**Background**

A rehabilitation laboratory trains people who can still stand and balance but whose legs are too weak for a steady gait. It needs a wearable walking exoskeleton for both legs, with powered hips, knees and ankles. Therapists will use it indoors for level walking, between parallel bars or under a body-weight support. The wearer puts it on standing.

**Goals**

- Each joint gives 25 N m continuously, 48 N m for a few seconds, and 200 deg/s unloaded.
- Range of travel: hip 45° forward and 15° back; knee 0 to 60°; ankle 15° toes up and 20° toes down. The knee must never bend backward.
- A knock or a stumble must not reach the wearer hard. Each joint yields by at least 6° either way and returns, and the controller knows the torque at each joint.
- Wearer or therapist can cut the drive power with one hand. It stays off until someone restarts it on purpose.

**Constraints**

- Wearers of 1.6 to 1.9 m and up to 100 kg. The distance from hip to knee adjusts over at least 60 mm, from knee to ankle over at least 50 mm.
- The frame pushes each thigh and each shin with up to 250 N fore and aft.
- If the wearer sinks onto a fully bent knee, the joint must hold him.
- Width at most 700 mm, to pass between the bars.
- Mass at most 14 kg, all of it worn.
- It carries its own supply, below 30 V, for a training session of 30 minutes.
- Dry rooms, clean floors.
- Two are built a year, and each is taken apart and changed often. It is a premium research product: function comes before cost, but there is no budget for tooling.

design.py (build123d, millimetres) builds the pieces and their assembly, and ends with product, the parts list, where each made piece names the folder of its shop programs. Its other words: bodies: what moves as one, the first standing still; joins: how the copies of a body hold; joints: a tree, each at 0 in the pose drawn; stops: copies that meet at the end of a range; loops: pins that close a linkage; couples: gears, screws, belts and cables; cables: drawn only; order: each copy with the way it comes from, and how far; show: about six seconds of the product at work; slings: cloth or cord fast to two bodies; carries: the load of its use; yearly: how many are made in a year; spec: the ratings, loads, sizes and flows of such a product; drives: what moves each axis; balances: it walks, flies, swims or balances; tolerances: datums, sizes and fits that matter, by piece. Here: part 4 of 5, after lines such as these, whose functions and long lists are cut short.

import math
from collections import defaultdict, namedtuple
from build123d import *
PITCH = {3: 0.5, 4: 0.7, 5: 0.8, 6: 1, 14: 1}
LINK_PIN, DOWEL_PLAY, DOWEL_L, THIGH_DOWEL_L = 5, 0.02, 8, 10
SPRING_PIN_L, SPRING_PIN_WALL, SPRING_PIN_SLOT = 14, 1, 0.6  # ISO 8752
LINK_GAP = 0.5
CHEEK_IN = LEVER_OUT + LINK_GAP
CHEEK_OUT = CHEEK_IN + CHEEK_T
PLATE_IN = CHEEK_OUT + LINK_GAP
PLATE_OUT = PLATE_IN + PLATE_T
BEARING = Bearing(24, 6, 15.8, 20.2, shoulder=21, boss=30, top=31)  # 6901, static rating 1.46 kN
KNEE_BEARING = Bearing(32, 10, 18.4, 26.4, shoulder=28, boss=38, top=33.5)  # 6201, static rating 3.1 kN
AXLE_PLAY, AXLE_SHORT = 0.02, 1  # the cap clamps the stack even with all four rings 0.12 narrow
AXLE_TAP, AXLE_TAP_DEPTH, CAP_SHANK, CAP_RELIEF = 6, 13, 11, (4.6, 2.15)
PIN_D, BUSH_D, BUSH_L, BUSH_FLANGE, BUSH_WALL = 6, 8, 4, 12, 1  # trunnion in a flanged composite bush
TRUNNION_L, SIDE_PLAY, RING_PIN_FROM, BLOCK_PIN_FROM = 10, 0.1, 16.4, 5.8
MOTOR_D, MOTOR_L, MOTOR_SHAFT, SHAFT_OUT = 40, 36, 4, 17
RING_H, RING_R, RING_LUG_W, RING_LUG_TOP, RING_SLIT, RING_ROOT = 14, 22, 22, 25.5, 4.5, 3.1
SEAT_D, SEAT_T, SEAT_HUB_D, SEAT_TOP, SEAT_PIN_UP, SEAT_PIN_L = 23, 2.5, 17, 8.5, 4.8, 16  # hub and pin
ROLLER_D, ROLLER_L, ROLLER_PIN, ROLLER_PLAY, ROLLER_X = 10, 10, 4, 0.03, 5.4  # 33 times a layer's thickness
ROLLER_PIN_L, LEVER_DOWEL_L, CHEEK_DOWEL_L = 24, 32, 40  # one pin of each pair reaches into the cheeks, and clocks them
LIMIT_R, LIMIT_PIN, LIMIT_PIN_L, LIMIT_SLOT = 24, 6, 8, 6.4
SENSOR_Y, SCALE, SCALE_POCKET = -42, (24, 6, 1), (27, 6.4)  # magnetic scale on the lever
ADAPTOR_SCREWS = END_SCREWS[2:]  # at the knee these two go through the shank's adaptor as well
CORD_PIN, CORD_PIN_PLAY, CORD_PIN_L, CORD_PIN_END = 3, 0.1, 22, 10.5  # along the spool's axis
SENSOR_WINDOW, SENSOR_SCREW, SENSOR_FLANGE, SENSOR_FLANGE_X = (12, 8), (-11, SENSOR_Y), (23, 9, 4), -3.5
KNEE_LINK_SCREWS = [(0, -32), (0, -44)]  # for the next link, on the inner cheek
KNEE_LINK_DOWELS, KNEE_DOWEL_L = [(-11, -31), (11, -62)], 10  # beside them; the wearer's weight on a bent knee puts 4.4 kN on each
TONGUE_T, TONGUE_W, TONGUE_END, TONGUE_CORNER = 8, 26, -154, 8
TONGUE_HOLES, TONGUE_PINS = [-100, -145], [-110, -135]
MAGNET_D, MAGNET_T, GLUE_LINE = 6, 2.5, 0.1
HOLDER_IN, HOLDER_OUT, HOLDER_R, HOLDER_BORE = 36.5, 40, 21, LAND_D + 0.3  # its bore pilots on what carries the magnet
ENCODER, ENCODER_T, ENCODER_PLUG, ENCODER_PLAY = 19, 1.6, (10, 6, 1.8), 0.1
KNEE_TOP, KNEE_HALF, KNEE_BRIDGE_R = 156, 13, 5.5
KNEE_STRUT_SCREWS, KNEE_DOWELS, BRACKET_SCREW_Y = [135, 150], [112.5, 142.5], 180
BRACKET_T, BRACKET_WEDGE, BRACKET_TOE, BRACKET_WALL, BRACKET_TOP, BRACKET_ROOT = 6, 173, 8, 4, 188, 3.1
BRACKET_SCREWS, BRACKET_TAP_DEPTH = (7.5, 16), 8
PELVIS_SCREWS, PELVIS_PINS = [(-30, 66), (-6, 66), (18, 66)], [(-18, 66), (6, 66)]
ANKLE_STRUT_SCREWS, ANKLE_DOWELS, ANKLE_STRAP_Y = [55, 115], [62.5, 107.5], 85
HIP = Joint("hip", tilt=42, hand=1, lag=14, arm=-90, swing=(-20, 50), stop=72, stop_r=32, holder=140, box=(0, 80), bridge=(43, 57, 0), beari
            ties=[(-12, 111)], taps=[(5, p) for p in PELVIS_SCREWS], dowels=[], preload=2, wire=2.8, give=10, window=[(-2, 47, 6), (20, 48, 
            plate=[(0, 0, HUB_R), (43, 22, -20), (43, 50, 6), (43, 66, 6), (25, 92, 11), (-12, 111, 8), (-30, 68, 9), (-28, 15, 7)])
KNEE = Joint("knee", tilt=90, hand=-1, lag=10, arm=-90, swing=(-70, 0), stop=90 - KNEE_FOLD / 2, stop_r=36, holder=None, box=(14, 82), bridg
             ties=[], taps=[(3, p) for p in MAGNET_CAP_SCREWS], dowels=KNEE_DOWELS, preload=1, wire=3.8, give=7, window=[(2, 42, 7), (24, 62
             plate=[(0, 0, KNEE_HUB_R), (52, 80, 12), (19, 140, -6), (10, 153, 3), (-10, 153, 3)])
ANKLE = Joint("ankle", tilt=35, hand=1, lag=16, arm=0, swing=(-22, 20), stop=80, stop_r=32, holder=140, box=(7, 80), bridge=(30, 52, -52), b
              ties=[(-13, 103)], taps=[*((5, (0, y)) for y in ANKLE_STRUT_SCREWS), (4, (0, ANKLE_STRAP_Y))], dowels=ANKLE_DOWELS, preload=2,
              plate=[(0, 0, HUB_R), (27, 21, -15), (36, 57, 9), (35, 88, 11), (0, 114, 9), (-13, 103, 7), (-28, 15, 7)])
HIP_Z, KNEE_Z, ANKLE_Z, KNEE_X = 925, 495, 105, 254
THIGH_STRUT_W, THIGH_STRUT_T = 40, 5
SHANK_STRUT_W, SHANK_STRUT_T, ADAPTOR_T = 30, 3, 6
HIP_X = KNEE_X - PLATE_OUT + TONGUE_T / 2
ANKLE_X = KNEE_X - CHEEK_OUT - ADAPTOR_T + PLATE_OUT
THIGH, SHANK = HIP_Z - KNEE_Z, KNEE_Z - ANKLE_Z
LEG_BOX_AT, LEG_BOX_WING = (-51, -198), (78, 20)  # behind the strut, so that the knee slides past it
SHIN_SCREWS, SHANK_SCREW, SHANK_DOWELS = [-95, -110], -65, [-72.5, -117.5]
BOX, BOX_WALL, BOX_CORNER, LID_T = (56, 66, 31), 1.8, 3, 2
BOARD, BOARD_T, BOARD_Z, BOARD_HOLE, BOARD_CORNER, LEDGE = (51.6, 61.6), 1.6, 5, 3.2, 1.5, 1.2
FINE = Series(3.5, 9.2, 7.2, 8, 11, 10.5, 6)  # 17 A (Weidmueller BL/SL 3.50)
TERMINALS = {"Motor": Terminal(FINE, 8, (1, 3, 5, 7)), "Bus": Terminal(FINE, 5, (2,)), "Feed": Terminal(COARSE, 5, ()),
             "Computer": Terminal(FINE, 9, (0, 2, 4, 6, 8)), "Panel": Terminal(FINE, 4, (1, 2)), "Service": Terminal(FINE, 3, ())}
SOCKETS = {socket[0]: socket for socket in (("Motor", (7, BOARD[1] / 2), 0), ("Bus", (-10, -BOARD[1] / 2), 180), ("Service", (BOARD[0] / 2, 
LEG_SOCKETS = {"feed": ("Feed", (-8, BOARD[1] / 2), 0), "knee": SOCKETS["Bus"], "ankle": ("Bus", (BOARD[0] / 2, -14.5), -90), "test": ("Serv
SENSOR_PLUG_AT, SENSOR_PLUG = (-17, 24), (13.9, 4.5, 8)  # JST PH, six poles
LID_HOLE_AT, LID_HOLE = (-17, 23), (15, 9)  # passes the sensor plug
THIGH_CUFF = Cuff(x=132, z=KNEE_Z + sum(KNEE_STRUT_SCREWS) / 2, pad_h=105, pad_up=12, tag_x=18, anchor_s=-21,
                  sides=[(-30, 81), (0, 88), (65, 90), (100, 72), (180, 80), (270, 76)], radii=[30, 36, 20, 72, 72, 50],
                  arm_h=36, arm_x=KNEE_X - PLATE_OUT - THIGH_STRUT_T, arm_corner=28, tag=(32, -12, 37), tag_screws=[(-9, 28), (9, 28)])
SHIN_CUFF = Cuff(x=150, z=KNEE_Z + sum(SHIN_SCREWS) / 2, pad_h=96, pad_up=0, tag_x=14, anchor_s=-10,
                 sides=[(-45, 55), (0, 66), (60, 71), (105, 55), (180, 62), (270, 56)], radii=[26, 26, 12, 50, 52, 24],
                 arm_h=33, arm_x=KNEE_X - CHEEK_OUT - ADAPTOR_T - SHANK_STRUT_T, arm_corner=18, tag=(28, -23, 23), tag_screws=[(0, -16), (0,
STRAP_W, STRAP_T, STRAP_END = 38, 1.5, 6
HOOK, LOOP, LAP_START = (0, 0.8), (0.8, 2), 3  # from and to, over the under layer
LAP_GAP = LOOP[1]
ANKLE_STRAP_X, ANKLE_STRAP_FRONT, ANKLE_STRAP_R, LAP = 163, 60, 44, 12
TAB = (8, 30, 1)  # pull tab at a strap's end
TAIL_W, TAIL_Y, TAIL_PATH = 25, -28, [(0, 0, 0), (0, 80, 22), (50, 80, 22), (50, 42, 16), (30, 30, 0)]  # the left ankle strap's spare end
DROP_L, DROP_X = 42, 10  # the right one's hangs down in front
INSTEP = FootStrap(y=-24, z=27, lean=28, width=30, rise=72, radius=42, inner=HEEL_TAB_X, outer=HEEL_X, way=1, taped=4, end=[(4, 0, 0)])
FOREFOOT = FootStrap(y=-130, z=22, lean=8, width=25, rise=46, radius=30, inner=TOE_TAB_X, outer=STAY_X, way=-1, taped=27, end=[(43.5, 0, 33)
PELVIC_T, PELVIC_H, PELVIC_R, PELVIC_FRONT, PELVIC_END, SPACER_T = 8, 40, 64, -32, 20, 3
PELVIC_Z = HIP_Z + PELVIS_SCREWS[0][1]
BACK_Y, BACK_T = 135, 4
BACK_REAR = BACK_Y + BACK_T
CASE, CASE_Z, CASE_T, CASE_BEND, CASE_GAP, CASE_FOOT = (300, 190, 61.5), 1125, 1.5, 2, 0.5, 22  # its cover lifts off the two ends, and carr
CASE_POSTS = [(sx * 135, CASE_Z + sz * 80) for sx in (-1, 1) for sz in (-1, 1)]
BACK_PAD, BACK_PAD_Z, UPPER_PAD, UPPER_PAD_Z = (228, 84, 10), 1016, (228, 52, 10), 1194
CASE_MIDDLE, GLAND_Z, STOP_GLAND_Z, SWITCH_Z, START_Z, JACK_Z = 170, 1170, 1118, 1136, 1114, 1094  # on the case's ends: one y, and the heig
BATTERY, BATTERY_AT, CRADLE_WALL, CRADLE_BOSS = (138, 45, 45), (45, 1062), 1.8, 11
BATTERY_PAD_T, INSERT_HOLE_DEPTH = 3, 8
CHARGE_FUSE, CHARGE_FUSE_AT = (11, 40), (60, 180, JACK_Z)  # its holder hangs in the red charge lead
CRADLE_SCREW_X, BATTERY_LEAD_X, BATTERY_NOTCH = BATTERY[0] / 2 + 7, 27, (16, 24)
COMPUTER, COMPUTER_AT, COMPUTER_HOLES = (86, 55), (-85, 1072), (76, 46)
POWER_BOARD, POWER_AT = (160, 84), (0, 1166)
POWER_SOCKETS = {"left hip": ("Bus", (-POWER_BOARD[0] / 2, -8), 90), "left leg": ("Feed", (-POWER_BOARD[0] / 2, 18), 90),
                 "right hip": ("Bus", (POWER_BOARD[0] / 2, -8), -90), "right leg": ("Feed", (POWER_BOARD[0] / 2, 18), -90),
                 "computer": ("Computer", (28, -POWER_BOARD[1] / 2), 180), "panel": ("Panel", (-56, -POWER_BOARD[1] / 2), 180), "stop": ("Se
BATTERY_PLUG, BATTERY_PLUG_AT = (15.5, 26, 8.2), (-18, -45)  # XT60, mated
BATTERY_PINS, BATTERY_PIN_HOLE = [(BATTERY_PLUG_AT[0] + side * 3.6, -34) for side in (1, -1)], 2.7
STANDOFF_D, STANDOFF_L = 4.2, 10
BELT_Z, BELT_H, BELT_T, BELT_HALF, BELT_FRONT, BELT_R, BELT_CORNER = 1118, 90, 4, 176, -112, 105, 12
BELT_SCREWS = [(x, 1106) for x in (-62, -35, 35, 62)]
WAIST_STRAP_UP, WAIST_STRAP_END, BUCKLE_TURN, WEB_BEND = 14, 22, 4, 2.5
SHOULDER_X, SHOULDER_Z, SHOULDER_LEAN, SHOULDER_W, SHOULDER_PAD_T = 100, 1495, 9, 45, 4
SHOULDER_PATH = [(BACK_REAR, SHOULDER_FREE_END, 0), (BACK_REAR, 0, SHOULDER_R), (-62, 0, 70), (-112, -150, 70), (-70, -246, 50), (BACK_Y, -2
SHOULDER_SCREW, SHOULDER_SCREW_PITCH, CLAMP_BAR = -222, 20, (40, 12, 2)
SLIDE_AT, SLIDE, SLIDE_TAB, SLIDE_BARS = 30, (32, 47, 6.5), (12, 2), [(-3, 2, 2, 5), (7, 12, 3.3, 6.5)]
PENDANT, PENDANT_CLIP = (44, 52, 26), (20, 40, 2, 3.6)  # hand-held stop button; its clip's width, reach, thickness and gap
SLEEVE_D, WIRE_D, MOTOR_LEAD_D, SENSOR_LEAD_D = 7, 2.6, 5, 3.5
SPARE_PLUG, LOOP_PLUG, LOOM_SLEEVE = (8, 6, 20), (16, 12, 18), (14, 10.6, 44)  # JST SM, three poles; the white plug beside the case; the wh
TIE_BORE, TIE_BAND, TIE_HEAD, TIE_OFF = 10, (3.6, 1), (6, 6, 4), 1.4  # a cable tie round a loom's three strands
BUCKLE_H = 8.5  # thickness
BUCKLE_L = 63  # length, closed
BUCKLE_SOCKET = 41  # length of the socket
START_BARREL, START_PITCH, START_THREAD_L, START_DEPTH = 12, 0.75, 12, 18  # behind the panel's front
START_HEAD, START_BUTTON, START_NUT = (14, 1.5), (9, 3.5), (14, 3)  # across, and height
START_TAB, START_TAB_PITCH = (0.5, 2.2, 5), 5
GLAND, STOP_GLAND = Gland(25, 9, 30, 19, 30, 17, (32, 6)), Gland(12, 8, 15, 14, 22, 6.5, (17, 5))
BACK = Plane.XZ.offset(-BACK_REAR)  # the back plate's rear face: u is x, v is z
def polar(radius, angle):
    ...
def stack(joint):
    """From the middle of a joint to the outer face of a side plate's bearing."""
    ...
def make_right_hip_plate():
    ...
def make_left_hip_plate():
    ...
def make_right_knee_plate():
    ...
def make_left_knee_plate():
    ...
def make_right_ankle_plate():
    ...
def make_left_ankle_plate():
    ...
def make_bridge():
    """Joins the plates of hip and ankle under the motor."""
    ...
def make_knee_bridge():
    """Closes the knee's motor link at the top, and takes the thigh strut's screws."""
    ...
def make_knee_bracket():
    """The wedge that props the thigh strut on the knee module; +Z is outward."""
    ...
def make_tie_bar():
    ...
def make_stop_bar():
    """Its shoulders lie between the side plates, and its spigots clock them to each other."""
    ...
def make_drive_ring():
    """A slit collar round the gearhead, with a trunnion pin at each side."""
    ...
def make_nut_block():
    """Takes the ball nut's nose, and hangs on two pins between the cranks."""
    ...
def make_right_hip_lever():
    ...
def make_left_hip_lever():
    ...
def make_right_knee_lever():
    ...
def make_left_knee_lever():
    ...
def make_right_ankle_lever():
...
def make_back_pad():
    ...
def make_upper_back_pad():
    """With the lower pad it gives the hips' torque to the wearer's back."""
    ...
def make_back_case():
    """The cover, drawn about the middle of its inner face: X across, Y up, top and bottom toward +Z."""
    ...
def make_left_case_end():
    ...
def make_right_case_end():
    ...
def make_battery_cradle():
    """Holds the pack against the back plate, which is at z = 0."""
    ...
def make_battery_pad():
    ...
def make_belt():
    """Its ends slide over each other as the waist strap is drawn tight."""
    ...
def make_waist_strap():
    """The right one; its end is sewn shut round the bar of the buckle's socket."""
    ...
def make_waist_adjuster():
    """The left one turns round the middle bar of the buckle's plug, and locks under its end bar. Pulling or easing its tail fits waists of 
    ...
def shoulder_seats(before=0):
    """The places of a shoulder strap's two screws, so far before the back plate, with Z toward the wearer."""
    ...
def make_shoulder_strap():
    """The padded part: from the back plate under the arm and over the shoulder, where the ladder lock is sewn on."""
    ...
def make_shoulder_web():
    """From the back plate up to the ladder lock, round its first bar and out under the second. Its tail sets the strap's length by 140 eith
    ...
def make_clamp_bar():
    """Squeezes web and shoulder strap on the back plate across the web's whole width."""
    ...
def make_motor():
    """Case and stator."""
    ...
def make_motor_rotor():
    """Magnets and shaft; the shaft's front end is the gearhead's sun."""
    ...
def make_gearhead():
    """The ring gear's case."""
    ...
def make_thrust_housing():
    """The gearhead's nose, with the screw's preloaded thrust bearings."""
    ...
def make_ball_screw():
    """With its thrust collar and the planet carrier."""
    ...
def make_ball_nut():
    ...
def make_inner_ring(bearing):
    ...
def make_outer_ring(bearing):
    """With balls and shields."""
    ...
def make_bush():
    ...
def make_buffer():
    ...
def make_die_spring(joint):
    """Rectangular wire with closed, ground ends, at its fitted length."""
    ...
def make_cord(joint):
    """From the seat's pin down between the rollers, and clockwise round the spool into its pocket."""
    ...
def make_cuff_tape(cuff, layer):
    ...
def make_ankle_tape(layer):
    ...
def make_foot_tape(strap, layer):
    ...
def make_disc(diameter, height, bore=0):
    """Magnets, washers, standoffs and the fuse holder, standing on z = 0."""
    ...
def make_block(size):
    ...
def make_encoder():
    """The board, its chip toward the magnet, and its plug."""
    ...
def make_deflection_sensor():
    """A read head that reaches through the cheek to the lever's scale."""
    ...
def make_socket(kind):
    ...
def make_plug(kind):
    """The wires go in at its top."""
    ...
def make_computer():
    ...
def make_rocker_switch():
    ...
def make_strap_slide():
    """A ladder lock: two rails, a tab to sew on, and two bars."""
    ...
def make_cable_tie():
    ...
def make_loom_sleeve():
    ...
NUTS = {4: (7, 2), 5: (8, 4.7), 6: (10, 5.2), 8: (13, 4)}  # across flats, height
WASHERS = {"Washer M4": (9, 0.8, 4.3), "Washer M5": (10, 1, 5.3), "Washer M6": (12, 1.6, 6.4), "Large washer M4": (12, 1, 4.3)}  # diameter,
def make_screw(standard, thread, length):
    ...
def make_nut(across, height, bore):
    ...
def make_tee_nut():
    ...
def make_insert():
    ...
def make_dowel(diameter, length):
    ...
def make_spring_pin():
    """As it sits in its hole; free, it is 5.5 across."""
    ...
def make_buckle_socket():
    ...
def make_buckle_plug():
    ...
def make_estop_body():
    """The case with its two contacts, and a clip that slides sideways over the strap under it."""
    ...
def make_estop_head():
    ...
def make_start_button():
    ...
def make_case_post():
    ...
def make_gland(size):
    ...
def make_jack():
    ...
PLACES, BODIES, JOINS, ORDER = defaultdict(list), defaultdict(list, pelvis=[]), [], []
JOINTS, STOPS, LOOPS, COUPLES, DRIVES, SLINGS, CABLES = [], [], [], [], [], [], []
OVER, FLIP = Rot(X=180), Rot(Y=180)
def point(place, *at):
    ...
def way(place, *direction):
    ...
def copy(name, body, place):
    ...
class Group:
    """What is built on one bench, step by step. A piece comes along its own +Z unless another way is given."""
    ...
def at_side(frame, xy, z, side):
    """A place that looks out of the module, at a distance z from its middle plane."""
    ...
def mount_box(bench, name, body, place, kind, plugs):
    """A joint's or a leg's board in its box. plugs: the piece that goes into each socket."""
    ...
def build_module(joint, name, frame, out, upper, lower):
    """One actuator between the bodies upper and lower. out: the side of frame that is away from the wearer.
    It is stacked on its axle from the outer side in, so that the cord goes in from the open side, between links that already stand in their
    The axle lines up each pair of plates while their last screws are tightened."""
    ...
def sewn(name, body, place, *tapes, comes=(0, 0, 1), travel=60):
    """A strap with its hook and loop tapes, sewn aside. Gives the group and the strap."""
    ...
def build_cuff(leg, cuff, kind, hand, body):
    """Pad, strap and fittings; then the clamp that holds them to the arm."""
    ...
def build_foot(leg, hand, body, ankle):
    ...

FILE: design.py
def build_leg(hand):
    """hand = 1 is the left leg."""
    side, out = "left" if hand > 0 else "right", -hand
    thigh, shank, foot = f"{side} thigh", f"{side} shank", f"{side} foot"
    frames = [Location(Plane((hand * x, 0, z), x_dir=(0, -1, 0), z_dir=(-1, 0, 0))) for x, z in ((HIP_X, HIP_Z), (KNEE_X, KNEE_Z), (ANKLE_X, ANKLE_Z))]
    hip = build_module(HIP, f"{side} hip", frames[0], out, "pelvis", thigh)
    knee = build_module(KNEE, f"{side} knee", frames[1], out, thigh, shank)
    ankle = build_module(ANKLE, f"{side} ankle", frames[2], out, shank, foot)
    leg, outward = Group(f"{side} leg"), [hand, 0, 0]
    top = knee.frame if out > 0 else knee.frame * FLIP  # Z outward, Y up

    leg.take(knee.group)
    leg.fit("Knee bracket", thigh, top, comes=(0, 1, 0))
    leg.screws("ISO4762", 4, 12, thigh, *[top * Pos(x * BRACKET_SCREWS[0], KNEE_TOP + BRACKET_T, BRACKET_SCREWS[1]) * Rot(X=-90) for x in (1, -1)])
    leg.fit("Thigh strut", thigh, knee.frame * Pos(0, THIGH, -out * (PLATE_OUT + THIGH_STRUT_T / 2) - THIGH_STRUT_T / 2), comes=(0, 0, -out))
    leg.screws("ISO7380", 5, 16, thigh, at_side(top, (0, BRACKET_SCREW_Y), PLATE_OUT + THIGH_STRUT_T, -1))
    leg.fit("Lock nut M5", thigh, top * Pos(0, BRACKET_SCREW_Y, BRACKET_WALL - PLATE_OUT), travel=12)
    build_cuff(leg, THIGH_CUFF, "Thigh", hand, thigh)
    leg.take(hip.group, outward, 90)
    bolts = [(0, y) for y in TONGUE_HOLES]
    leg.screws("ISO7380", 5, 20, thigh, *[at_side(hip.link, p, TONGUE_T / 2 + THIGH_STRUT_T, -1) for p in bolts])
    leg.fit("Lock nut M5", thigh, *[at_side(hip.link, p, TONGUE_T / 2, 1) for p in bolts], travel=12)
    leg.fit("Spring pin", thigh, *[at_side(hip.link, (0, y), (SPRING_PIN_L - THIGH_STRUT_T) / 2, 1) for y in TONGUE_PINS], travel=20, join=(hip.block, "press"))
    leg_box, bus_plug = hip.frame * Pos(*LEG_BOX_AT, -out * TONGUE_T / 2) * (Pos() if out > 0 else FLIP), "Bus plug" if hand > 0 else "Green bus plug"
    mount_box(leg, f"{side} leg", thigh, leg_box, "Leg", {"feed": "Feed plug", "knee": bus_plug, "ankle": bus_plug})

    pinned = Group(f"{side} shank adaptor")
    adaptor = pinned.fit("Shank adaptor", shank, top * Pos(Z=-CHEEK_OUT - ADAPTOR_T))
    strut_face = CHEEK_OUT + ADAPTOR_T + SHANK_STRUT_T
    pinned.fit("Shank dowel", shank, *[at_side(top, (0, y), strut_face - DOWEL_L, -1) for y in SHANK_DOWELS], travel=15, join=(adaptor, "press"))
    pinned.fit("Knee dowel", shank, *[top * Pos(x, y, -CHEEK_IN - LINK_GAP - KNEE_DOWEL_L) for x, y in KNEE_LINK_DOWELS], travel=15, join=(adaptor, "press"))
    leg.take(pinned, [-hand, 0, 0], 40)
    leg.screws("ISO10642", 4, 16, shank, *[at_side(top, p, CHEEK_OUT + ADAPTOR_T, -1) for p in ADAPTOR_SCREWS])
    leg.screws("ISO10642", 4, 10, shank, *[at_side(top, p, CHEEK_OUT + ADAPTOR_T, -1) for p in KNEE_LINK_SCREWS])
    leg.fit("Shank strut", shank, top * Pos(Z=-strut_face), comes=(0, 0, -1))
    leg.screws("ISO7380", 5, 8, shank, at_side(top, (0, SHANK_SCREW), strut_face, -1))
    build_cuff(leg, SHIN_CUFF, "Shin", hand, shank)
    leg.take(ankle.group, outward, 90)
    leg.screws("ISO7380", 5, 8, shank, *[at_side(top, (0, y - SHANK), strut_face, -1) for y in ANKLE_STRUT_SCREWS])
    loop = Pos(hand * ANKLE_STRAP_X, 0, ANKLE_Z + ANKLE_STRAP_Y) * (Pos() if hand > 0 else FLIP)
    webbing, strap = sewn("Ankle strap", shank, loop, "hook", "loop")
    webbing.fit("Pull tab", shank, loop * Pos(-LAP + TAB[0] / 2, -ANKLE_STRAP_FRONT - 2 * STRAP_T - LAP_GAP) * Rot(X=90), travel=10, join=(strap, "sew"))
    leg.take(webbing, [-hand, 0, 0], 40)
    seat = at_side(top, (0, ANKLE_STRAP_Y - SHANK), strut_face + STRAP_T, -1)
    leg.fit("Large washer M4", shank, seat, travel=10)
    leg.screws("ISO7380", 4, 10, shank, seat * Pos(Z=WASHERS["Large washer M4"][1]))
    if hand > 0:
        leg.fit("Strap tail", shank, Pos(SHIN_CUFF.arm_x - STRAP_T, TAIL_Y, ANKLE_Z + ANKLE_STRAP_Y + STRAP_W / 2) * Rot(X=90), travel=60, join=(strap, "sew"))
    else:
        leg.fit("Strap drop", shank, Pos(DROP_X - ANKLE_STRAP_X, -ANKLE_STRAP_FRONT, ANKLE_Z + ANKLE_STRAP_Y - STRAP_W / 2) * Rot(X=90), travel=20, join=(strap, "sew"))
    build_foot(leg, hand, foot, ankle)
    return leg, Leg(hip, knee, ankle, leg_box)


Leg = namedtuple("Leg", "hip knee ankle box")


def on_back(x, z, behind=0):
    """A place behind the back plate, with Z to the rear and Y up."""
    return Location(Plane((x, BACK_REAR + behind, z), x_dir=(-1, 0, 0), z_dir=(0, 1, 0)))


def on_front(x, z, before=0):
    return Location(Plane((x, BACK_Y - before, z), x_dir=(1, 0, 0), z_dir=(0, -1, 0)))


def on_case_end(hand, z):
    """A place outside the case's end, with Z outward and Y up."""
    return Location(Plane((hand * (CASE[0] / 2 + CASE_T), CASE_MIDDLE, z), x_dir=(0, hand, 0), z_dir=(hand, 0, 0)))


def on_chest():
    """The stop button's place on the right shoulder strap, under the chest: X down along the strap, Z forward."""
    upper, lower = [Vector(y, up) for y, up, _ in SHOULDER_PATH[3:5]]
    along = (lower - upper).normalized()
    return shoulder_place(-1) * Location(Plane((upper + lower) / 2, x_dir=along, z_dir=(along.Y, -along.X, 0)))


ON_POWER_BOARD = on_back(*POWER_AT, STANDOFF_L - BACK_T)
IN_CHARGE_LEAD = Pos(*CHARGE_FUSE_AT) * Rot(Y=90)


def build_back():
    """Back plate with battery, boards and the ends of the case."""
    back, body = Group("back"), "pelvis"
    plate = back.fit("Back plate", body, Location(BACK))
    back.fit("Standoff", body, *[on_back(x, z, -BACK_T) for x, z in STANDOFFS], comes=(0, 0, -1), travel=20, join=(plate, "press"))  # self-clinching, hardened
    level = STANDOFF_L - BACK_T
    back.fit("Computer", body, on_back(*COMPUTER_AT, level))
    card, plugs = Group("power board"), []
    board = card.fit("Power board", body, ON_POWER_BOARD)
    card.fit("Battery plug", body, ON_POWER_BOARD * Pos(*BATTERY_PLUG_AT, BOARD_T), join=(board, "solder"))
    for socket in POWER_SOCKETS.values():
        mouth = ON_POWER_BOARD * socket_place(socket)
        plugs.append((f"{socket[0]} plug", mouth, card.fit(f"{socket[0]} socket", body, mouth, join=(board, "solder"))))
    back.take(card, [0, 1, 0], 30)
    back.screws("ISO7380", 3, 6, body, *[on_back(x, z, level + BOARD_T) for x, z in STANDOFFS])
    for name, mouth, socket in plugs:
        back.fit(name, body, mouth, comes=(0, 1, 0), travel=10, join=(socket, "press"))
    back.fit("Battery pad", body, on_back(*BATTERY_AT), join=(plate, "glue"))
    back.fit("Battery", body, on_back(*BATTERY_AT, BATTERY_PAD_T))
    holder = Group("battery cradle")
    cradle = holder.fit("Battery cradle", body, on_back(*BATTERY_AT))
    holder.fit("Insert", body, *[on_back(x, z) * OVER for x, z in CRADLE_SCREWS], travel=12, join=(cradle, "press"))
    back.take(holder, [0, 1, 0], 55)
    back.screws("ISO7380", 4, 10, body, *[on_front(x, z) for x, z in CRADLE_SCREWS])
    for hand, side in ((1, "Left"), (-1, "Right")):
        end = Group(f"{side.lower()} case end")
        wall = end.fit(f"{side} case end", body, Pos(Z=CASE_Z))
        fittings = [("Start button", "Start button nut", START_Z), ("Charge socket", "Socket nut", JACK_Z)] if hand > 0 else [("Stop gland", "Stop gland nut", STOP_GLAND_Z)]
        for name, nut, z in [("Gland", "Gland nut", GLAND_Z), *fittings]:
            end.fit(name, body, on_case_end(hand, z), travel=30)
            end.fit(nut, body, on_case_end(hand, z) * Pos(Z=-CASE_T) * OVER, travel=30)
        if hand > 0:
            end.fit("Main switch", body, on_case_end(hand, SWITCH_Z), travel=25, join=(wall, "snap"))
        back.take(end, [hand, 0, 0], 40)
    back.fit("Case post", body, *[on_back(x, z, CASE_T) for x, z in CASE_POSTS])
    back.screws("ISO7380", 4, 12, body, *[on_front(x, z) for x, z in CASE_POSTS])
    return back, plate


def build_harness(bench, plate):
    """Pads and belt; then the charge lead's fuse, the case's cover, the shoulder straps, and the stop button."""
    body, belt = "pelvis", Group("belt")
    bench.fit("Back pad", body, on_front(0, BACK_PAD_Z), join=(plate, "glue"))
    cloth, front = belt.fit("Belt", body, Pos(Z=BELT_Z)), BELT_FRONT - BELT_T - STRAP_T - BUCKLE_TURN
    belt.fit("Tee nut M4", body, *[on_front(x, z, BELT_T) for x, z in BELT_SCREWS], travel=10)
    buckle = Pos(0, front, BELT_Z + WAIST_STRAP_UP) * Rot(X=90) * Pos(BUCKLE_SOCKET - BUCKLE_L / 2, 0, -BUCKLE_H / 2)
    halves = [copy("Buckle plug", body, buckle), copy("Buckle socket", body, buckle)]
    belt.put(halves, [0, -1, 0], 20)
    belt.fit("Waist adjuster", body, Pos(Z=BELT_Z + WAIST_STRAP_UP), in_place="threaded", join=(cloth, "sew"))
    JOINS.append([belt.fit("Waist strap", body, Pos(Z=BELT_Z + WAIST_STRAP_UP) * FLIP, in_place="threaded", join=(cloth, "sew")), halves[1], "sew"])
    bench.take(belt, [0, 0, 1], 230)
    bench.screws("ISO7380", 4, 8, body, *[on_back(x, z) for x, z in BELT_SCREWS])
    bench.fit("Upper back pad", body, on_front(0, UPPER_PAD_Z), join=(plate, "glue"))
    bench.fit("Charge fuse", body, IN_CHARGE_LEAD, comes=(0, 1, 0))
    bench.fit("Back case", body, Location(Plane((0, BACK_REAR + CASE[2], CASE_Z), x_dir=(1, 0, 0), z_dir=(0, -1, 0))), comes=(0, 0, -1), travel=80)
    bench.screws("ISO7380", 4, 8, body, *[on_back(x, z, CASE[2] + CASE_T) for x, z in CASE_POSTS])
    for hand in (1, -1):
        place, screws = shoulder_place(hand), shoulder_screws(hand)
        strap = bench.fit("Shoulder strap", body, place, comes=(-1, 0, 0))
        bench.fit("Tee nut M4", body, *[place * seat for seat in shoulder_seats(SHOULDER_PAD_T)], travel=10)
        bench.fit("Strap slide", body, place * Pos(SLIDE_AT, 0) * Rot(X=-90), travel=10, join=(strap, "sew"))
        bench.fit("Shoulder web", body, place, in_place="threaded")
        bench.fit("Clamp bar", body, place * Pos(BACK_REAR + STRAP_T, SHOULDER_SCREW) * Rot(Y=90), travel=10)
        bench.screws("ISO7380", 4, 12, body, *[on_back(x, z, STRAP_T + CLAMP_BAR[2]) for x, z in screws])
    pendant = [copy("Stop button body", body, on_chest()), copy("Stop button head", body, on_chest() * Pos(Z=PENDANT[2]))]
    bench.put(pendant, way(on_chest(), 0, 1, 0), 55)
    JOINS.append([pendant[0], strap, "clamp"])


def build_robot():
    robot, legs = Group("robot"), {}
    back, plate = build_back()
    robot.take(back)
    for hand in (1, -1):
        leg, legs[hand] = build_leg(hand)
        hip, points = legs[hand].hip.frame, [p for p in PELVIC_POINTS if p[0] * hand > 0]
        robot.fit("Pelvic arm", "pelvis", Pos(Z=PELVIC_Z) * (Pos() if hand > 0 else FLIP), comes=(1, 0, 0), travel=150)
        robot.screws("ISO7380", 6, 25, "pelvis", *[on_front(x, z) for x, z in points])
        robot.fit("Washer M6", "pelvis", *[on_back(x, z, PELVIC_T) for x, z in points], travel=20)
        robot.fit("Lock nut M6", "pelvis", *[on_back(x, z, PELVIC_T + WASHERS["Washer M6"][1]) for x, z in points], travel=20)
        robot.fit("Hip spacer", "pelvis", hip * Pos(Z=hand * (PLATE_OUT + SPACER_T / 2) - SPACER_T / 2), comes=(0, 0, -hand))
        robot.take(leg, [hand, 0, 0], 250)
        robot.screws("ISO7380", 5, 16, "pelvis", *[at_side(hip, p, PLATE_OUT + SPACER_T + PELVIC_T, hand) for p in PELVIS_SCREWS])
        robot.fit("Spring pin", "pelvis", *[at_side(hip, p, PLATE_IN + SPRING_PIN_L, hand) for p in PELVIS_PINS], travel=20, join=(legs[hand].hip.inner_plate, "press"))
    build_harness(robot, plate)
    return robot, legs


ROBOT, LEGS = build_robot()


# ================================================================ cables
# A station is (body, point, direction). Routes are given for the left leg, and hand = -1 mirrors them.
def station(body, place, at, direction):
    return body, Vector(point(place, *at)), Vector(way(place, *direction))


def terminal(body, board, socket, pole=0, lean=0.2):
    """Where a wire leaves a plug, so many poles from its middle."""
    series = TERMINALS[socket[0]].series
    return station(body, board * socket_place(socket), (pole * series.pitch, series.plug_out / 2 + 1, series.plug_high), (0, lean, 1))


def route(start, points, end, hand=1):
    """Stations from one end to the other. Both ends look into the cable; between them it runs smoothly through (body, x, y, z).
    A point with the word "gland" after it lies in a gland, where the cable runs straight outward."""
    bodies = [start[0], *(p[0] for p in points), end[0]]
    line = [start[1], *(Vector(hand * x, y, z) for _, x, y, z, *_ in points), end[1]]
    ways = [((c - b).normalized() + (b - a).normalized()).normalized() for a, b, c in zip(line, line[1:], line[2:])]
    ways = [Vector(hand, 0, 0) if "gland" in p else along for p, along in zip(points, ways)]
    return list(zip(bodies, line, [start[2], *ways, -end[2]]))


def cable(diameter, finish, stations):
    CABLES.append({"d": diameter, "finish": finish, "through": [[body, [round(v, 2) for v in at], [round(v, 3) for v in along]] for body, at, along in stations]})


def beside(along, toward):
    """Two directions across a cable, the first as near to toward as it can be."""
    across = (Vector(toward) - along * along.dot(Vector(toward))).normalized()
    return across, along.cross(across)


def loom(start, points, end, hand, toward=(0, -1, 0), slack=None):
    """A sleeve with CAN and logic supply, and beside it the brown and blue wires of the motor supply. An end is (body, board, socket, lean).
    Gives its stations as (body, place), with Z along it and X toward the wires."""
    def ends(pole):
        return [terminal(body, board, socket, pole - 2, lean) for body, board, socket, lean in (start, end)]

    sleeve = route(ends(3)[0], points, ends(3)[1], hand)
    cable(SLEEVE_D, "black fabric", sleeve)
    for pole, colour in enumerate(("brown", "#2f6fc0")):
        middle = [(body, at + beside(along, toward)[0] * (SLEEVE_D + WIRE_D) / 2 + beside(along, toward)[1] * WIRE_D * (pole - 0.5), along) for body, at, along in sleeve[1:-1]]
        first, last = ends(pole)
        if slack:  # the wires leave the sleeve, and hang in a bight of their own
            middle = middle[:-len(slack)]
            bight = route(middle[-1], [(body, x, y + pole * WIRE_D, z) for body, x, y, z in slack], last, hand)
            cable(WIRE_D, f"{colour} plastic", [first, *middle, *bight[1:]])
        else:
            cable(WIRE_D, f"{colour} plastic", [first, *middle, (*last[:2], -last[2])])
    return [(body, Location(Plane(at, x_dir=beside(along, toward)[0], z_dir=along))) for body, at, along in sleeve]


def spare_lead(start, points, hand, direction, name="Spare plug", diameter=SENSOR_LEAD_D, finish="#3a3a3a rubber", entry=Location()):
    """A lead that ends in a free plug; entry is where it goes into that. Gives the plug's place."""
    body, x, y, z = points[-1]
    plug = Location(Plane((hand * x, y, z), z_dir=(hand * direction[0], *direction[1:])))
    cable(diameter, finish, route(start, points[:-1], station(body, plug, (0, 0, 0), (0, 0, -1)), hand))
    ROBOT.fit(name, body, plug * entry.inverse(), travel=10)
    return plug


def branch(loom_station):
    """Where a lead leaves a loom's sleeve."""
    return station(*loom_station, (0, 0, 0), (0, 0, 1))


def tie(*loom_stations):
    for body, place in loom_stations:
        ROBOT.fit("Cable tie", body, place * Pos(X=TIE_OFF), in_place="tied")


# Free loops of each joint's motor lead, by hand; then of its encoder's and its deflection sensor's lead.
LOOPS_OF = {
    ("hip", 1): ([(262, -76, 1066), (305, -58, 1030), (318, -24, 980)], [(330, 4, 930)], [(332, 10, 900)]),
    ("hip", -1): ([(256, -76, 1074), (290, -50, 1084), (302, -18, 1068)], [(318, 4, 965)], [(314, 14, 925)]),
    ("knee", 1): ([(285, -52, 648), (330, -45, 648), (362, -34, 590), (340, -24, 540)], [(336, 0, 520)], [(340, 6, 490)]),
    ("knee", -1): ([(286, -54, 648), (330, -48, 668), (322, -22, 702), (300, -16, 662)], [(330, 0, 540)], [(338, 8, 492)]),
    ("ankle", 1): ([(282, -92, 230), (326, -72, 190), (338, -34, 152)], [(338, 4, 120)], [(346, -30, 112)]),
    ("ankle", -1): ([(274, -92, 240), (312, -68, 256), (322, -28, 250)], [(332, 4, 150)], [(336, -26, 140)]),
}


def lid_hole(body, box, slot):
    """A lead's way from the sensor plug through the lid."""
    x, y = tuple(Vector(LID_HOLE_AT) + polar(0.7 * SENSOR_LEAD_D, 120 * slot - 30))[:2]
    return [station(body, box, (x, y, z), (0, 0, 1)) for z in (BOARD_Z + BOARD_T + SENSOR_PLUG[2], BOX[2] + 1)]


def wire_module(joint, name, module, hand, upper, lower):
    board = module.box * Pos(Z=BOARD_Z)
    motor_loop, *sensor_loops = LOOPS_OF[joint.name, hand]
    rear = module.case * Pos(Z=RING_H / 2 + MOTOR_L)
    start = station(f"{name} drive", rear, (hand * joint.hand * MOTOR_D / 3, 0, 0), (0, 0, 1))
    cable(MOTOR_LEAD_D, "black rubber", route(start, [(upper, *p) for p in motor_loop], terminal(upper, board, SOCKETS["Motor"], lean=0.2 if hand > 0 else 1.5), hand))
    sensors = [station(module.rider, module.holder, (0, (ENCODER - ENCODER_PLUG[1]) / 2, HOLDER_OUT + ENCODER_T + ENCODER_PLUG[2]), (0, 0, 1)),
               station(lower, module.link, (0, SENSOR_Y, CHEEK_OUT + SENSOR_FLANGE[2]), (0, 0, 1))]
    for slot, (sensor, loop) in enumerate(zip(sensors, sensor_loops)):
        plug, hole = lid_hole(upper, module.box, slot)
        cable(SENSOR_LEAD_D, "#3a3a3a rubber", [*route(sensor, [(upper, *p) for p in loop], hole, hand), (*plug[:2], -plug[2])])


def wire_leg(hand):
    side, leg = "left" if hand > 0 else "right", LEGS[hand]
    pelvis, thigh, shank, foot = "pelvis", f"{side} thigh", f"{side} shank", f"{side} foot"
    for joint, module, upper, lower in ((HIP, leg.hip, pelvis, thigh), (KNEE, leg.knee, thigh, shank), (ANKLE, leg.ankle, shank, foot)):
        wire_module(joint, f"{side} {joint.name}", module, hand, upper, lower)

    hip, knee, ankle = [(body, module.box * Pos(Z=BOARD_Z), SOCKETS["Bus"], 1.5 if hand > 0 else 0.2) for body, module in zip((pelvis, thigh, shank), leg)]
    hub_in, hub_on, hub_knee = [(thigh, leg.box * Pos(Z=BOARD_Z), LEG_SOCKETS[port], lean) for port, lean in (("feed", 1), ("ankle", 0.1), ("knee", 0.5))]
    if hand > 0:
        to_hip = [(226, 132, 1132), (250, 62, 1092), (292, 26, 1084)]
        to_knee = [(272, 52, 672), (304, 30, 666), (320, 6, 645)]
        to_ankle = [(thigh, 268, 84, 748), (thigh, 278, 48, 804), (thigh, 320, 26, 798), (thigh, 358, 16, 720), (thigh, 346, 26, 640), (thigh, 326, 36, 570),
                    (shank, 356, 18, 420), (shank, 356, 10, 310), (shank, 328, 6, 250)]
    else:
        to_hip = [(226, 132, 1132), (262, 66, 1068), (304, 50, 1030), (312, 32, 978)]
        to_knee = [(270, 52, 676), (296, 46, 648), (326, 40, 600), (332, 34, 565), (330, 12, 540)]
        to_ankle = [(thigh, 270, 12, 724), (thigh, 284, 14, 775), (thigh, 304, 36, 810), (thigh, 316, 62, 760), (thigh, 308, 66, 620), (thigh, 296, 62, 545),
                    (shank, 245, 46, 445), (shank, 226, 25, 370), (shank, 226, 26, 250), (shank, 262, 46, 205), (shank, 318, 46, 184), (shank, 330, 18, 155)]
    to_hub = [(pelvis, 222, 122, 1152), (pelvis, 200, 30, 1092), (pelvis, 190, -42, 1062), (pelvis, 184, -64, 980), (thigh, 226, -44, 842), (thigh, 262, 4, 806)]
    looms = {}
    for part, points, end, rise in (("hip", [(pelvis, *p) for p in to_hip], hip, -1), ("leg", to_hub, hub_in, 1)):
        through_case = [(pelvis, CASE[0] / 2 + out, CASE_MIDDLE, GLAND_Z + rise * SLEEVE_D / 2, "gland") for out in (-10, GLAND.height + CASE_T)]
        looms[part] = loom((pelvis, ON_POWER_BOARD, POWER_SOCKETS[f"{side} {part}"], 2), through_case + points, end, hand, (hand * 0.4, -1, 0))
    looms["knee"] = loom(hub_knee, [(thigh, *p) for p in to_knee], knee, hand)
    looms["ankle"] = loom(hub_on, to_ankle, ankle, hand, slack=[(shank, 402, 0, 300), (shank, 362, -10, 226)] if hand > 0 else None)
    tie(looms["hip"][4], looms["leg"][4], looms["ankle"][3 if hand > 0 else 4])
    return looms


def wire_back():
    body = "pelvis"
    for side, colour, (pin, _) in zip((1, -1), ("black", "red"), BATTERY_PINS):
        lead_x = BATTERY_LEAD_X + pin - BATTERY_PLUG_AT[0]
        plug = station(body, ON_POWER_BOARD, (pin, BATTERY_PLUG_AT[1] - BATTERY_PLUG[1] / 2, BOARD_T + BATTERY_PLUG[2] / 2), (0, -1, 0))
        cable(4, f"{colour} rubber", route(station(body, on_back(*BATTERY_AT), (lead_x, BATTERY[1] / 2, BATTERY_NOTCH[1] / 2), (0, 1, 0)), [], plug))
        charge = station(body, on_back(*BATTERY_AT), (lead_x, BATTERY[1] / 2, BATTERY_NOTCH[1] - 4), (0, 1, 0))
        bight, jack = [(body, 40, CASE_MIDDLE - 2 * side, JACK_Z + 6)], station(body, on_case_end(1, JACK_Z), (-2 * side, 0, -13), (0, 0, -1))
        if colour == "red":
            cable(1.5, "red plastic", route(charge, bight, station(body, IN_CHARGE_LEAD, (0, 0, 0), (0, 0, -1))))
            charge, bight = station(body, IN_CHARGE_LEAD, (0, 0, CHARGE_FUSE[1]), (0, 0, 1)), []
        cable(1.5, f"{colour} plastic", route(charge, bight, jack))
        for pole, z, tab in ((-1, SWITCH_Z, (side * 3.5, 0, -17)), (1, START_Z, (side * START_TAB_PITCH / 2, 0, -START_DEPTH - START_TAB[2]))):
            cable(1.5, f"{colour} plastic", route(station(body, on_case_end(1, z), tab, (0, 0, -1)), [], terminal(body, ON_POWER_BOARD, POWER_SOCKETS["panel"], side / 2 - pole)))
    header = station(body, on_back(*COMPUTER_AT, STANDOFF_L - BACK_T), (-20, COMPUTER[1] / 2 - 3.5, BOARD_T + 8.5), (0, 0, 1))
    cable(4, "grey plastic", route(header, [], terminal(body, ON_POWER_BOARD, POWER_SOCKETS["computer"])))
    # The stop button's lead follows the strap under the arm, and leaves 0.5 m of reach.
    through_case = [(body, CASE[0] / 2 + out, CASE_MIDDLE, STOP_GLAND_Z, "gland") for out in (-10, STOP_GLAND.height + CASE_T)]
    pendant = station(body, on_chest(), (PENDANT[0] / 2, 0, PENDANT[2] / 2), (1, 0, 0))
    cable(4, "black rubber", route(terminal(body, ON_POWER_BOARD, POWER_SOCKETS["stop"]), [*through_case, (body, 196, 146, 1170), (body, 176, 70, 1205), (body, 150, -40, 1225)], pendant, -1))

def hang_plugs(left, right):
    """The plugs that hang free on their leads, and the white sleeve."""
    heel_switch = [("left thigh", 322, 5, 553), ("left thigh", 348, 8, 522), ("left shank", 368, 6, 400), ("left shank", 360, -8, 220), ("left shank", 346, -52, 120), ("left shank", 308, -62, 60)]
    spare_lead(lid_hole("left thigh", LEGS[1].knee.box, 2)[0], heel_switch, 1, (-0.4, 0, -1))
    spare_lead(branch(left["hip"][4]), [("pelvis", 280, 36, 1104)], 1, (1, -0.2, 0.6))
    spare_lead(branch(right["hip"][4]), [("pelvis", 274, -4, 1100)], -1, (1, -1, 0))
    spare_lead(branch(left["leg"][7]), [("left thigh", 267, -36, 838)], 1, (1, 0, 0.1))
    spare_lead(branch(left["ankle"][2]), [("left thigh", 296, 6, 784)], 1, (0.3, -0.2, -1), "Loose plug", 1.5, "brown plastic", Pos(FINE.pitch / 2, FINE.plug_out / 2, FINE.plug_high) * Rot(Y=180))
    plug = spare_lead(branch(left["leg"][2]), [("pelvis", 226, 146, 1186)], 1, (1, -1, 0), "Loop plug", SENSOR_LEAD_D, "red plastic")
    ends = [station("pelvis", plug, (0, 0, z), (0, 0, way_out)) for z, way_out in ((LOOP_PLUG[2], 1), (0, -1))]
    cable(WIRE_D, "white plastic", route(ends[0], [("pelvis", 242, 130, 1158), ("pelvis", 216, 156, 1164)], ends[1]))
    body, place = right["knee"][2]
    ROBOT.fit("Loom sleeve", body, place * Pos(X=TIE_OFF), comes=(1, 0, 0), travel=10)


wire_back()
hang_plugs(wire_leg(1), wire_leg(-1))


def copies(name, piece):
    return [place * piece for place in PLACES[name]]


if __name__ == "__main__":
    assembly = Compound(children=[
        *copies("Right hip plate", make_right_hip_plate()),  # Right hip plate
        *copies("Left hip plate", make_left_hip_plate()),  # Left hip plate
        *copies("Right knee plate", make_right_knee_plate()),  # Right knee plate
        *copies("Left knee plate", make_left_knee_plate()),  # Left knee plate
        *copies("Right ankle plate", make_right_ankle_plate()),  # Right ankle plate
        *copies("Left ankle plate", make_left_ankle_plate()),  # Left ankle plate
        *copies("Bridge", make_bridge()),  # Bridge
        *copies("Knee bridge", make_knee_bridge()),  # Knee bridge
        *copies("Knee bracket", make_knee_bracket()),  # Knee bracket
        *copies("Tie bar", make_tie_bar()),  # Tie bar
        *copies("Stop bar", make_stop_bar()),  # Stop bar
        *copies("Drive ring", make_drive_ring()),  # Drive ring
        *copies("Nut block", make_nut_block()),  # Nut block
        *copies("Right hip lever", make_right_hip_lever()),  # Right hip lever
        *copies("Left hip lever", make_left_hip_lever()),  # Left hip lever
        *copies("Right knee lever", make_right_knee_lever()),  # Right knee lever
        *copies("Left knee lever", make_left_knee_lever()),  # Left knee lever
        *copies("Right ankle lever", make_right_ankle_lever()),  # Right ankle lever
        *copies("Left ankle lever", make_left_ankle_lever()),  # Left ankle lever
        *copies("Spring base", make_spring_base()),  # Spring base
        *copies("Roller", make_roller()),  # Roller
        *copies("Spring seat", make_spring_seat()),  # Spring seat
        *copies("Outer cheek", make_outer_cheek()),  # Outer cheek
        *copies("Inner cheek", make_inner_cheek()),  # Inner cheek
        *copies("Knee outer cheek", make_knee_outer_cheek()),  # Knee outer cheek
        *copies("Knee inner cheek", make_knee_inner_cheek()),  # Knee inner cheek
        *copies("Ankle inner cheek", make_ankle_inner_cheek()),  # Ankle inner cheek
        *copies("Hip block", make_hip_block()),  # Hip block
        *copies("Knee block", make_knee_block()),  # Knee block
        *copies("Ankle block", make_ankle_block()),  # Ankle block
        *copies("Spool", make_spool()),  # Spool
        *copies("Pawl", make_pawl()),  # Pawl
        *copies("Pawl eccentric", make_pawl_eccentric()),  # Pawl eccentric
        *copies("Pawl spring", make_pawl_spring()),  # Pawl spring
        *copies("Axle", make_axle()),  # Axle
        *copies("Knee axle", make_knee_axle()),  # Knee axle
        *copies("Axle cap", make_axle_cap()),  # Axle cap
        *copies("Axle spacer", make_axle_spacer()),  # Axle spacer
        *copies("Magnet cap", make_magnet_cap()),  # Magnet cap
        *copies("Encoder holder", make_encoder_holder()),  # Encoder holder
        *copies("Knee encoder holder", make_knee_encoder_holder()),  # Knee encoder holder
        *copies("Encoder cover", make_encoder_cover()),  # Encoder cover
        *copies("Box", make_box()),  # Box
        *copies("Leg box", make_leg_box()),  # Leg box
        *copies("Box lid", make_box_lid()),  # Box lid
        *copies("Joint board", make_joint_board()),  # Joint board
        *copies("Leg board", make_leg_board()),  # Leg board
        *copies("Power board", make_power_board()),  # Power board
        *copies("Thigh strut", make_thigh_strut()),  # Thigh strut
        *copies("Shank strut", make_shank_strut()),  # Shank strut
        *copies("Shank adaptor", make_shank_adaptor()),  # Shank adaptor
        *copies("Left thigh shell", make_left_thigh_shell()),  # Left thigh shell
        *copies("Right thigh shell", make_right_thigh_shell()),  # Right thigh shell
        *copies("Left thigh liner", make_left_thigh_liner()),  # Left thigh liner
        *copies("Right thigh liner", make_right_thigh_liner()),  # Right thigh liner
        *copies("Shin shell", make_shin_shell()),  # Shin shell
        *copies("Shin liner", make_shin_liner()),  # Shin liner
        *copies("Thigh strap", make_thigh_strap()),  # Thigh strap
        *copies("Shin strap", make_shin_strap()),  # Shin strap
        *copies("Thigh tongue", make_thigh_tongue()),  # Thigh tongue
        *copies("Shin tongue", make_shin_tongue()),  # Shin tongue
        *copies("Strap tail", make_strap_tail()),  # Strap tail
        *copies("Strap drop", make_strap_drop()),  # Strap drop
        *copies("Thigh arm", make_thigh_arm()),  # Thigh arm
        *copies("Shin arm", make_shin_arm()),  # Shin arm
        *copies("Red thigh tag", make_thigh_tag()),  # Red thigh tag
        *copies("Blue thigh tag", make_thigh_tag()),  # Blue thigh tag
        *copies("Shin tag", make_shin_tag()),  # Shin tag
        *copies("Clamp plate", make_clamp_plate()),  # Clamp plate
        *copies("Strap knob", make_strap_knob()),  # Strap knob
        *copies("Strap anchor", make_strap_anchor()),  # Strap anchor
        *copies("Ankle strap", make_ankle_strap()),  # Ankle strap
        *copies("Pull tab", make_pull_tab()),  # Pull tab
        *copies("Left foot plate", make_left_foot_plate()),  # Left foot plate
        *copies("Right foot plate", make_right_foot_plate()),  # Right foot plate
        *copies("Tread", make_tread()),  # Tread
        *copies("Instep strap", make_instep_strap()),  # Instep strap
        *copies("Forefoot strap", make_forefoot_strap()),  # Forefoot strap
        *copies("Hip spacer", make_hip_spacer()),  # Hip spacer
        *copies("Pelvic arm", make_pelvic_arm()),  # Pelvic arm
        *copies("Back plate", make_back_plate()),  # Back plate
        *copies("Back pad", make_back_pad()),  # Back pad
        *copies("Upper back pad", make_upper_back_pad()),  # Upper back pad
        *copies("Back case", make_back_case()),  # Back case
        *copies("Left case end", make_left_case_end()),  # Left case end
        *copies("Right case end", make_right_case_end()),  # Right case end
        *copies("Battery pad", make_battery_pad()),  # Battery pad
        *copies("Battery cradle", make_battery_cradle()),  # Battery cradle
        *copies("Belt", make_belt()),  # Belt
        *copies("Waist strap", make_waist_strap()),  # Waist strap
        *copies("Waist adjuster", make_waist_adjuster()),  # Waist adjuster
        *copies("Shoulder strap", make_shoulder_strap()),  # Shoulder strap
        *copies("Shoulder web", make_shoulder_web()),  # Shoulder web
        *copies("Clamp bar", make_clamp_bar()),  # Clamp bar
        *copies("Motor", make_motor()),  # Motor
        *copies("Motor rotor", make_motor_rotor()),  # Motor rotor
        *copies("Gearhead", make_gearhead()),  # Gearhead
        *copies("Thrust housing", make_thrust_housing()),  # Thrust housing
        *copies("Ball screw", make_ball_screw()),  # Ball screw
        *copies("Ball nut", make_ball_nut()),  # Ball nut
        *copies("Bearing outer ring", make_outer_ring(BEARING)),  # Bearing outer ring
        *copies("Bearing inner ring", make_inner_ring(BEARING)),  # Bearing inner ring
        *copies("Knee bearing outer ring", make_outer_ring(KNEE_BEARING)),  # Knee bearing outer ring
        *copies("Knee bearing inner ring", make_inner_ring(KNEE_BEARING)),  # Knee bearing inner ring
        *copies("Bush", make_bush()),  # Bush
        *copies("Stop buffer", make_buffer()),  # Stop buffer
        *copies("Spring", make_die_spring(HIP)),  # Spring
        *copies("Knee spring", make_die_spring(KNEE)),  # Knee spring
        *copies("Cord", make_cord(HIP)),  # Cord
        *copies("Knee cord", make_cord(KNEE)),  # Knee cord
        *copies("Trunnion pin", make_dowel(PIN_D, TRUNNION_L)),  # Trunnion pin
        *copies("Limit pin", make_dowel(LIMIT_PIN, LIMIT_PIN_L)),  # Limit pin
        *copies("Roller pin", make_dowel(ROLLER_PIN, ROLLER_PIN_L)),  # Roller pin
        *copies("Lever dowel", make_dowel(ROLLER_PIN, LEVER_DOWEL_L)),  # Lever dowel
        *copies("Cheek dowel", make_dowel(ROLLER_PIN, CHEEK_DOWEL_L)),  # Cheek dowel
        *copies("Seat pin", make_dowel(ROLLER_PIN, SEAT_PIN_L)),  # Seat pin
        *copies("Cord pin", make_dowel(CORD_PIN, CORD_PIN_L)),  # Cord pin
        *copies("Thigh dowel", make_dowel(LINK_PIN, THIGH_DOWEL_L)),  # Thigh dowel
        *copies("Knee dowel", make_dowel(LINK_PIN, KNEE_DOWEL_L)),  # Knee dowel
        *copies("Shank dowel", make_dowel(LINK_PIN, DOWEL_L)),  # Shank dowel
        *copies("Spring pin", make_spring_pin()),  # Spring pin
        *copies("Thigh hook tape", make_cuff_tape(THIGH_CUFF, HOOK)),  # Thigh hook tape
        *copies("Thigh loop tape", make_cuff_tape(THIGH_CUFF, LOOP)),  # Thigh loop tape
        *copies("Shin hook tape", make_cuff_tape(SHIN_CUFF, HOOK)),  # Shin hook tape
        *copies("Shin loop tape", make_cuff_tape(SHIN_CUFF, LOOP)),  # Shin loop tape
        *copies("Ankle hook tape", make_ankle_tape(HOOK)),  # Ankle hook tape
        *copies("Ankle loop tape", make_ankle_tape(LOOP)),  # Ankle loop tape
        *copies("Instep hook tape", make_foot_tape(INSTEP, HOOK)),  # Instep hook tape
        *copies("Instep loop tape", make_foot_tape(INSTEP, LOOP)),  # Instep loop tape
        *copies("Forefoot hook tape", make_foot_tape(FOREFOOT, HOOK)),  # Forefoot hook tape
        *copies("Forefoot loop tape", make_foot_tape(FOREFOOT, LOOP)),  # Forefoot loop tape
        *copies("Magnet", make_disc(MAGNET_D, MAGNET_T)),  # Magnet
        *copies("Magnetic scale", make_block(SCALE)),  # Magnetic scale
        *copies("Encoder", make_encoder()),  # Encoder
        *copies("Deflection sensor", make_deflection_sensor()),  # Deflection sensor
        *copies("Motor socket", make_socket("Motor")),  # Motor socket
        *copies("Bus socket", make_socket("Bus")),  # Bus socket
        *copies("Feed socket", make_socket("Feed")),  # Feed socket
        *copies("Computer socket", make_socket("Computer")),  # Computer socket
        *copies("Service socket", make_socket("Service")),  # Service socket
        *copies("Panel socket", make_socket("Panel")),  # Panel socket
        *copies("Motor plug", make_plug("Motor")),  # Motor plug
        *copies("Bus plug", make_plug("Bus")),  # Bus plug
        *copies("Green bus plug", make_plug("Bus")),  # Green bus plug
        *copies("Feed plug", make_plug("Feed")),  # Feed plug
        *copies("Computer plug", make_plug("Computer")),  # Computer plug
        *copies("Sensor plug", make_block(SENSOR_PLUG)),  # Sensor plug
        *copies("Computer", make_computer()),  # Computer
        *copies("Battery", make_block(BATTERY)),  # Battery
        *copies("Charge fuse", make_disc(*CHARGE_FUSE)),  # Charge fuse
        *copies("Stop button body", make_estop_body()),  # Stop button body
        *copies("Stop button head", make_estop_head()),  # Stop button head
        *copies("Service plug", make_plug("Service")),  # Service plug
        *copies("Panel plug", make_plug("Panel")),  # Panel plug
        *copies("Loose plug", make_plug("Service")),  # Loose plug
        *copies("Loop plug", make_block(LOOP_PLUG)),  # Loop plug
        *copies("Cable tie", make_cable_tie()),  # Cable tie
        *copies("Loom sleeve", make_loom_sleeve()),  # Loom sleeve
        *copies("Battery plug", make_block(BATTERY_PLUG)),  # Battery plug
        *copies("Spare plug", make_block(SPARE_PLUG)),  # Spare plug
        *copies("Main switch", make_rocker_switch()),  # Main switch
        *copies("Start button", make_start_button()),  # Start button
        *copies("Start button nut", make_nut(*START_NUT, START_BARREL)),  # Start button nut
        *copies("Charge socket", make_jack()),  # Charge socket
        *copies("Socket nut", make_nut(*NUTS[8], 8)),  # Socket nut
        *copies("Gland", make_gland(GLAND)),  # Gland
        *copies("Gland nut", make_nut(*GLAND.nut, GLAND.d)),  # Gland nut
        *copies("Stop gland", make_gland(STOP_GLAND)),  # Stop gland
        *copies("Stop gland nut", make_nut(*STOP_GLAND.nut, STOP_GLAND.d)),  # Stop gland nut
        *copies("Buckle socket", make_buckle_socket()),  # Buckle socket
        *copies("Buckle plug", make_buckle_plug()),  # Buckle plug
        *copies("Strap slide", make_strap_slide()),  # Strap slide
        *copies("Case post", make_case_post()),  # Case post
        *copies("Standoff", make_disc(STANDOFF_D, STANDOFF_L, 3)),  # Standoff
        *copies("Insert", make_insert()),  # Insert
        *copies("Tee nut M4", make_tee_nut()),  # Tee nut M4
        *copies("Washer M4", make_disc(*WASHERS["Washer M4"])),  # Washer M4
        *copies("Washer M5", make_disc(*WASHERS["Washer M5"])),  # Washer M5
        *copies("Washer M6", make_disc(*WASHERS["Washer M6"])),  # Washer M6
        *copies("Large washer M4", make_disc(*WASHERS["Large washer M4"])),  # Large washer M4
        *copies("Thin nut M4", make_nut(*NUTS[4], 4)),  # Thin nut M4
        *copies("Lock nut M5", make_nut(*NUTS[5], 5)),  # Lock nut M5
        *copies("Lock nut M6", make_nut(*NUTS[6], 6)),  # Lock nut M6
        *copies("Button screw M3x6", make_screw("ISO7380", 3, 6)),  # Button screw M3x6
        *copies("Button screw M3x8", make_screw("ISO7380", 3, 8)),  # Button screw M3x8
        *copies("Button screw M3x20", make_screw("ISO7380", 3, 20)),  # Button screw M3x20
        *copies("Button screw M3x25", make_screw("ISO7380", 3, 25)),  # Button screw M3x25
        *copies("Button screw M4x6", make_screw("ISO7380", 4, 6)),  # Button screw M4x6
        *copies("Button screw M4x8", make_screw("ISO7380", 4, 8)),  # Button screw M4x8
        *copies("Button screw M4x10", make_screw("ISO7380", 4, 10)),  # Button screw M4x10
        *copies("Button screw M4x12", make_screw("ISO7380", 4, 12)),  # Button screw M4x12
        *copies("Button screw M4x20", make_screw("ISO7380", 4, 20)),  # Button screw M4x20
        *copies("Button screw M5x8", make_screw("ISO7380", 5, 8)),  # Button screw M5x8
        *copies("Button screw M5x14", make_screw("ISO7380", 5, 14)),  # Button screw M5x14
        *copies("Button screw M5x16", make_screw("ISO7380", 5, 16)),  # Button screw M5x16
        *copies("Button screw M5x20", make_screw("ISO7380", 5, 20)),  # Button screw M5x20
        *copies("Button screw M5x25", make_screw("ISO7380", 5, 25)),  # Button screw M5x25
        *copies("Button screw M6x25", make_screw("ISO7380", 6, 25)),  # Button screw M6x25
        *copies("Cap screw M3x35", make_screw("ISO4762", 3, 35)),  # Cap screw M3x35
        *copies("Cap screw M4x12", make_screw("ISO4762", 4, 12)),  # Cap screw M4x12
        *copies("Cap screw M4x16", make_screw("ISO4762", 4, 16)),  # Cap screw M4x16
        *copies("Sunk screw M4x10", make_screw("ISO10642", 4, 10)),  # Sunk screw M4x10
        *copies("Sunk screw M4x12", make_screw("ISO10642", 4, 12)),  # Sunk screw M4x12
        *copies("Sunk screw M4x16", make_screw("ISO10642", 4, 16)),  # Sunk screw M4x16
    ])

SPINDLE_DRIVE = "spindle drive: brushless motor 40 mm 24 V 100 W with open-collector Hall sensors, planetary gearbox 3.7:1, ball screw 8 x 4"
STOP_BUTTON = "hand-held emergency stop button with belt clip, 30 mm head, twist release, 2 NC, 24 V 2 A"
SIDE_BUCKLE = "side-release buckle 38 mm, acetal, black"
SLING = "endless sewn sling of aramid tape 10 x 0.3, 170 long, breaks at 4.2 kN"
BUS_PLUG = "terminal plug 3.5 mm, 5 poles, 17 A, coded on pole 3"


def made(folder, material, finish, **more):
    return {"folder": folder, "material": material, "finish": finish, **more}


def bought(name, material, finish, grams, **more):
    return {"bought": name, "material": material, "finish": finish, "grams": grams, **more}


def thread(diameter, start, end, male=True, pitch=None):
    return {"male": male, "d": diameter, "pitch": pitch or PITCH[diameter], "from": [0, 0, start], "to": [0, 0, end]}


def axle(folder, joint):
    tip = AXLE_SHORT - stack(joint)
    return made(folder, "stainless steel 303", "stainless steel", threads=[thread(AXLE_TAP, tip, tip + AXLE_TAP_DEPTH, male=False)])


def dowel_holes(heights, z, diameter, position, beside=()):
    """Holes at these heights on the middle line, and at the points beside it."""
    return {"features": [{"at": [x, y, z], "d": diameter, "size": "H7", "position": position} for x, y in [*((0, y) for y in heights), *beside]]}


def tapes(kind, width, length, finish):
    return {f"{kind} {side} tape": bought(f"sew-on nylon {side} tape, {width} wide, {length} long", "fabric", finish, round(width * length * 0.0003, 1)) for side in ("hook", "loop")}


def stride(legs, seconds, *angles):
    """One moment of the gait: hip, knee and ankle of the swinging and of the standing leg, each as (lever, spring)."""
    joints = [f"{side} {joint}{part}" for side in legs for joint in ("hip", "knee", "ankle") for part in ("", " spring")]
    return {"move": dict(zip(joints, (a for leg in angles for pair in leg for a in pair))), "seconds": seconds}


STANDING = [(0, 0)] * 3
GAIT = [(0.7, [(-10, -2), (44, -2), (-14, 2)], [(7, 1), (18, 0), (11, -1)]), (0.7, [(37, -3), (64, -2), (6, 0)], STANDING),
        (0.7, [(31, -1), (6, 2), (4, 0)], [(-14, 2), (4, 2), (14, 3)]), (0.6, [(14, 2), (12, 2), (4, -1)], [(-18, 1), (22, 0), (4, 2)])]
SHOW = [stride(legs, *moment) for legs in (("left", "right"), ("right", "left")) for moment in GAIT] + [stride(("left", "right"), 0.7, STANDING, STANDING)]

product = {
    "name": "Six-joint compliant gait exoskeleton",
    "yearly": 2,
    "pieces": {
        "Right hip plate": made("right_hip_plate", "aluminium 7075-T6", "aluminium"),
        "Left hip plate": made("left_hip_plate", "aluminium 7075-T6", "aluminium"),
        "Right knee plate": made("right_knee_plate", "aluminium 7075-T6", "aluminium"),
        "Left knee plate": made("left_knee_plate", "aluminium 7075-T6", "aluminium"),
        "Right ankle plate": made("right_ankle_plate", "aluminium 7075-T6", "aluminium"),
        "Left ankle plate": made("left_ankle_plate", "aluminium 7075-T6", "aluminium"),
        "Bridge": made("bridge", "aluminium 6061-T6", "aluminium"),
        "Knee bridge": made("knee_bridge", "aluminium 6061-T6", "aluminium"),
        "Knee bracket": made("knee_bracket", "aluminium 6061-T6", "aluminium"),
        "Tie bar": made("tie_bar", "aluminium 7075-T6", "aluminium"),
        "Stop bar": made("stop_bar", "aluminium 7075-T6", "aluminium"),
        "Drive ring": made("drive_ring", "aluminium 7075-T6", "aluminium"),
        "Nut block": made("nut_block", "aluminium 7075-T6", "aluminium"),
        "Right hip lever": made("right_hip_lever", "aluminium 7075-T6", "aluminium"),
        "Left hip lever": made("left_hip_lever", "aluminium 7075-T6", "aluminium"),
        "Right knee lever": made("right_knee_lever", "aluminium 7075-T6", "aluminium"),
        "Left knee lever": made("left_knee_lever", "aluminium 7075-T6", "aluminium"),
        "Right ankle lever": made("right_ankle_lever", "aluminium 7075-T6", "aluminium"),
        "Left ankle lever": made("left_ankle_lever", "aluminium 7075-T6", "aluminium"),
        "Spring base": made("spring_base", "aluminium 7075-T6", "aluminium"),
        "Roller": made("roller", "phosphor bronze", "bronze"),
        "Spring seat": made("spring_seat", "aluminium 7075-T6", "aluminium"),
        "Outer cheek": made("outer_cheek", "aluminium 7075-T6", "aluminium"),
        "Inner cheek": made("inner_cheek", "aluminium 7075-T6", "aluminium"),
        "Knee outer cheek": made("knee_outer_cheek", "aluminium 7075-T6", "aluminium"),
        "Knee inner cheek": made("knee_inner_cheek", "aluminium 7075-T6", "aluminium"),
        "Ankle inner cheek": made("ankle_inner_cheek", "aluminium 7075-T6", "aluminium"),
        "Hip block": made("hip_block", "aluminium 7075-T6", "aluminium"),
        "Knee block": made("knee_block", "aluminium 7075-T6", "aluminium"),
        "Ankle block": made("ankle_block", "aluminium 7075-T6", "aluminium"),
        "Spool": made("spool", "stainless steel 420", "stainless steel"),
        "Pawl": made("pawl", "stainless steel 420", "stainless steel"),
        "Pawl eccentric": made("pawl_eccentric", "stainless steel 303", "stainless steel"),
        "Pawl spring": made("pawl_spring", "stainless spring steel 301", "stainless steel", flexible=True),
        "Axle": axle("axle", HIP),
        "Knee axle": axle("knee_axle", KNEE),
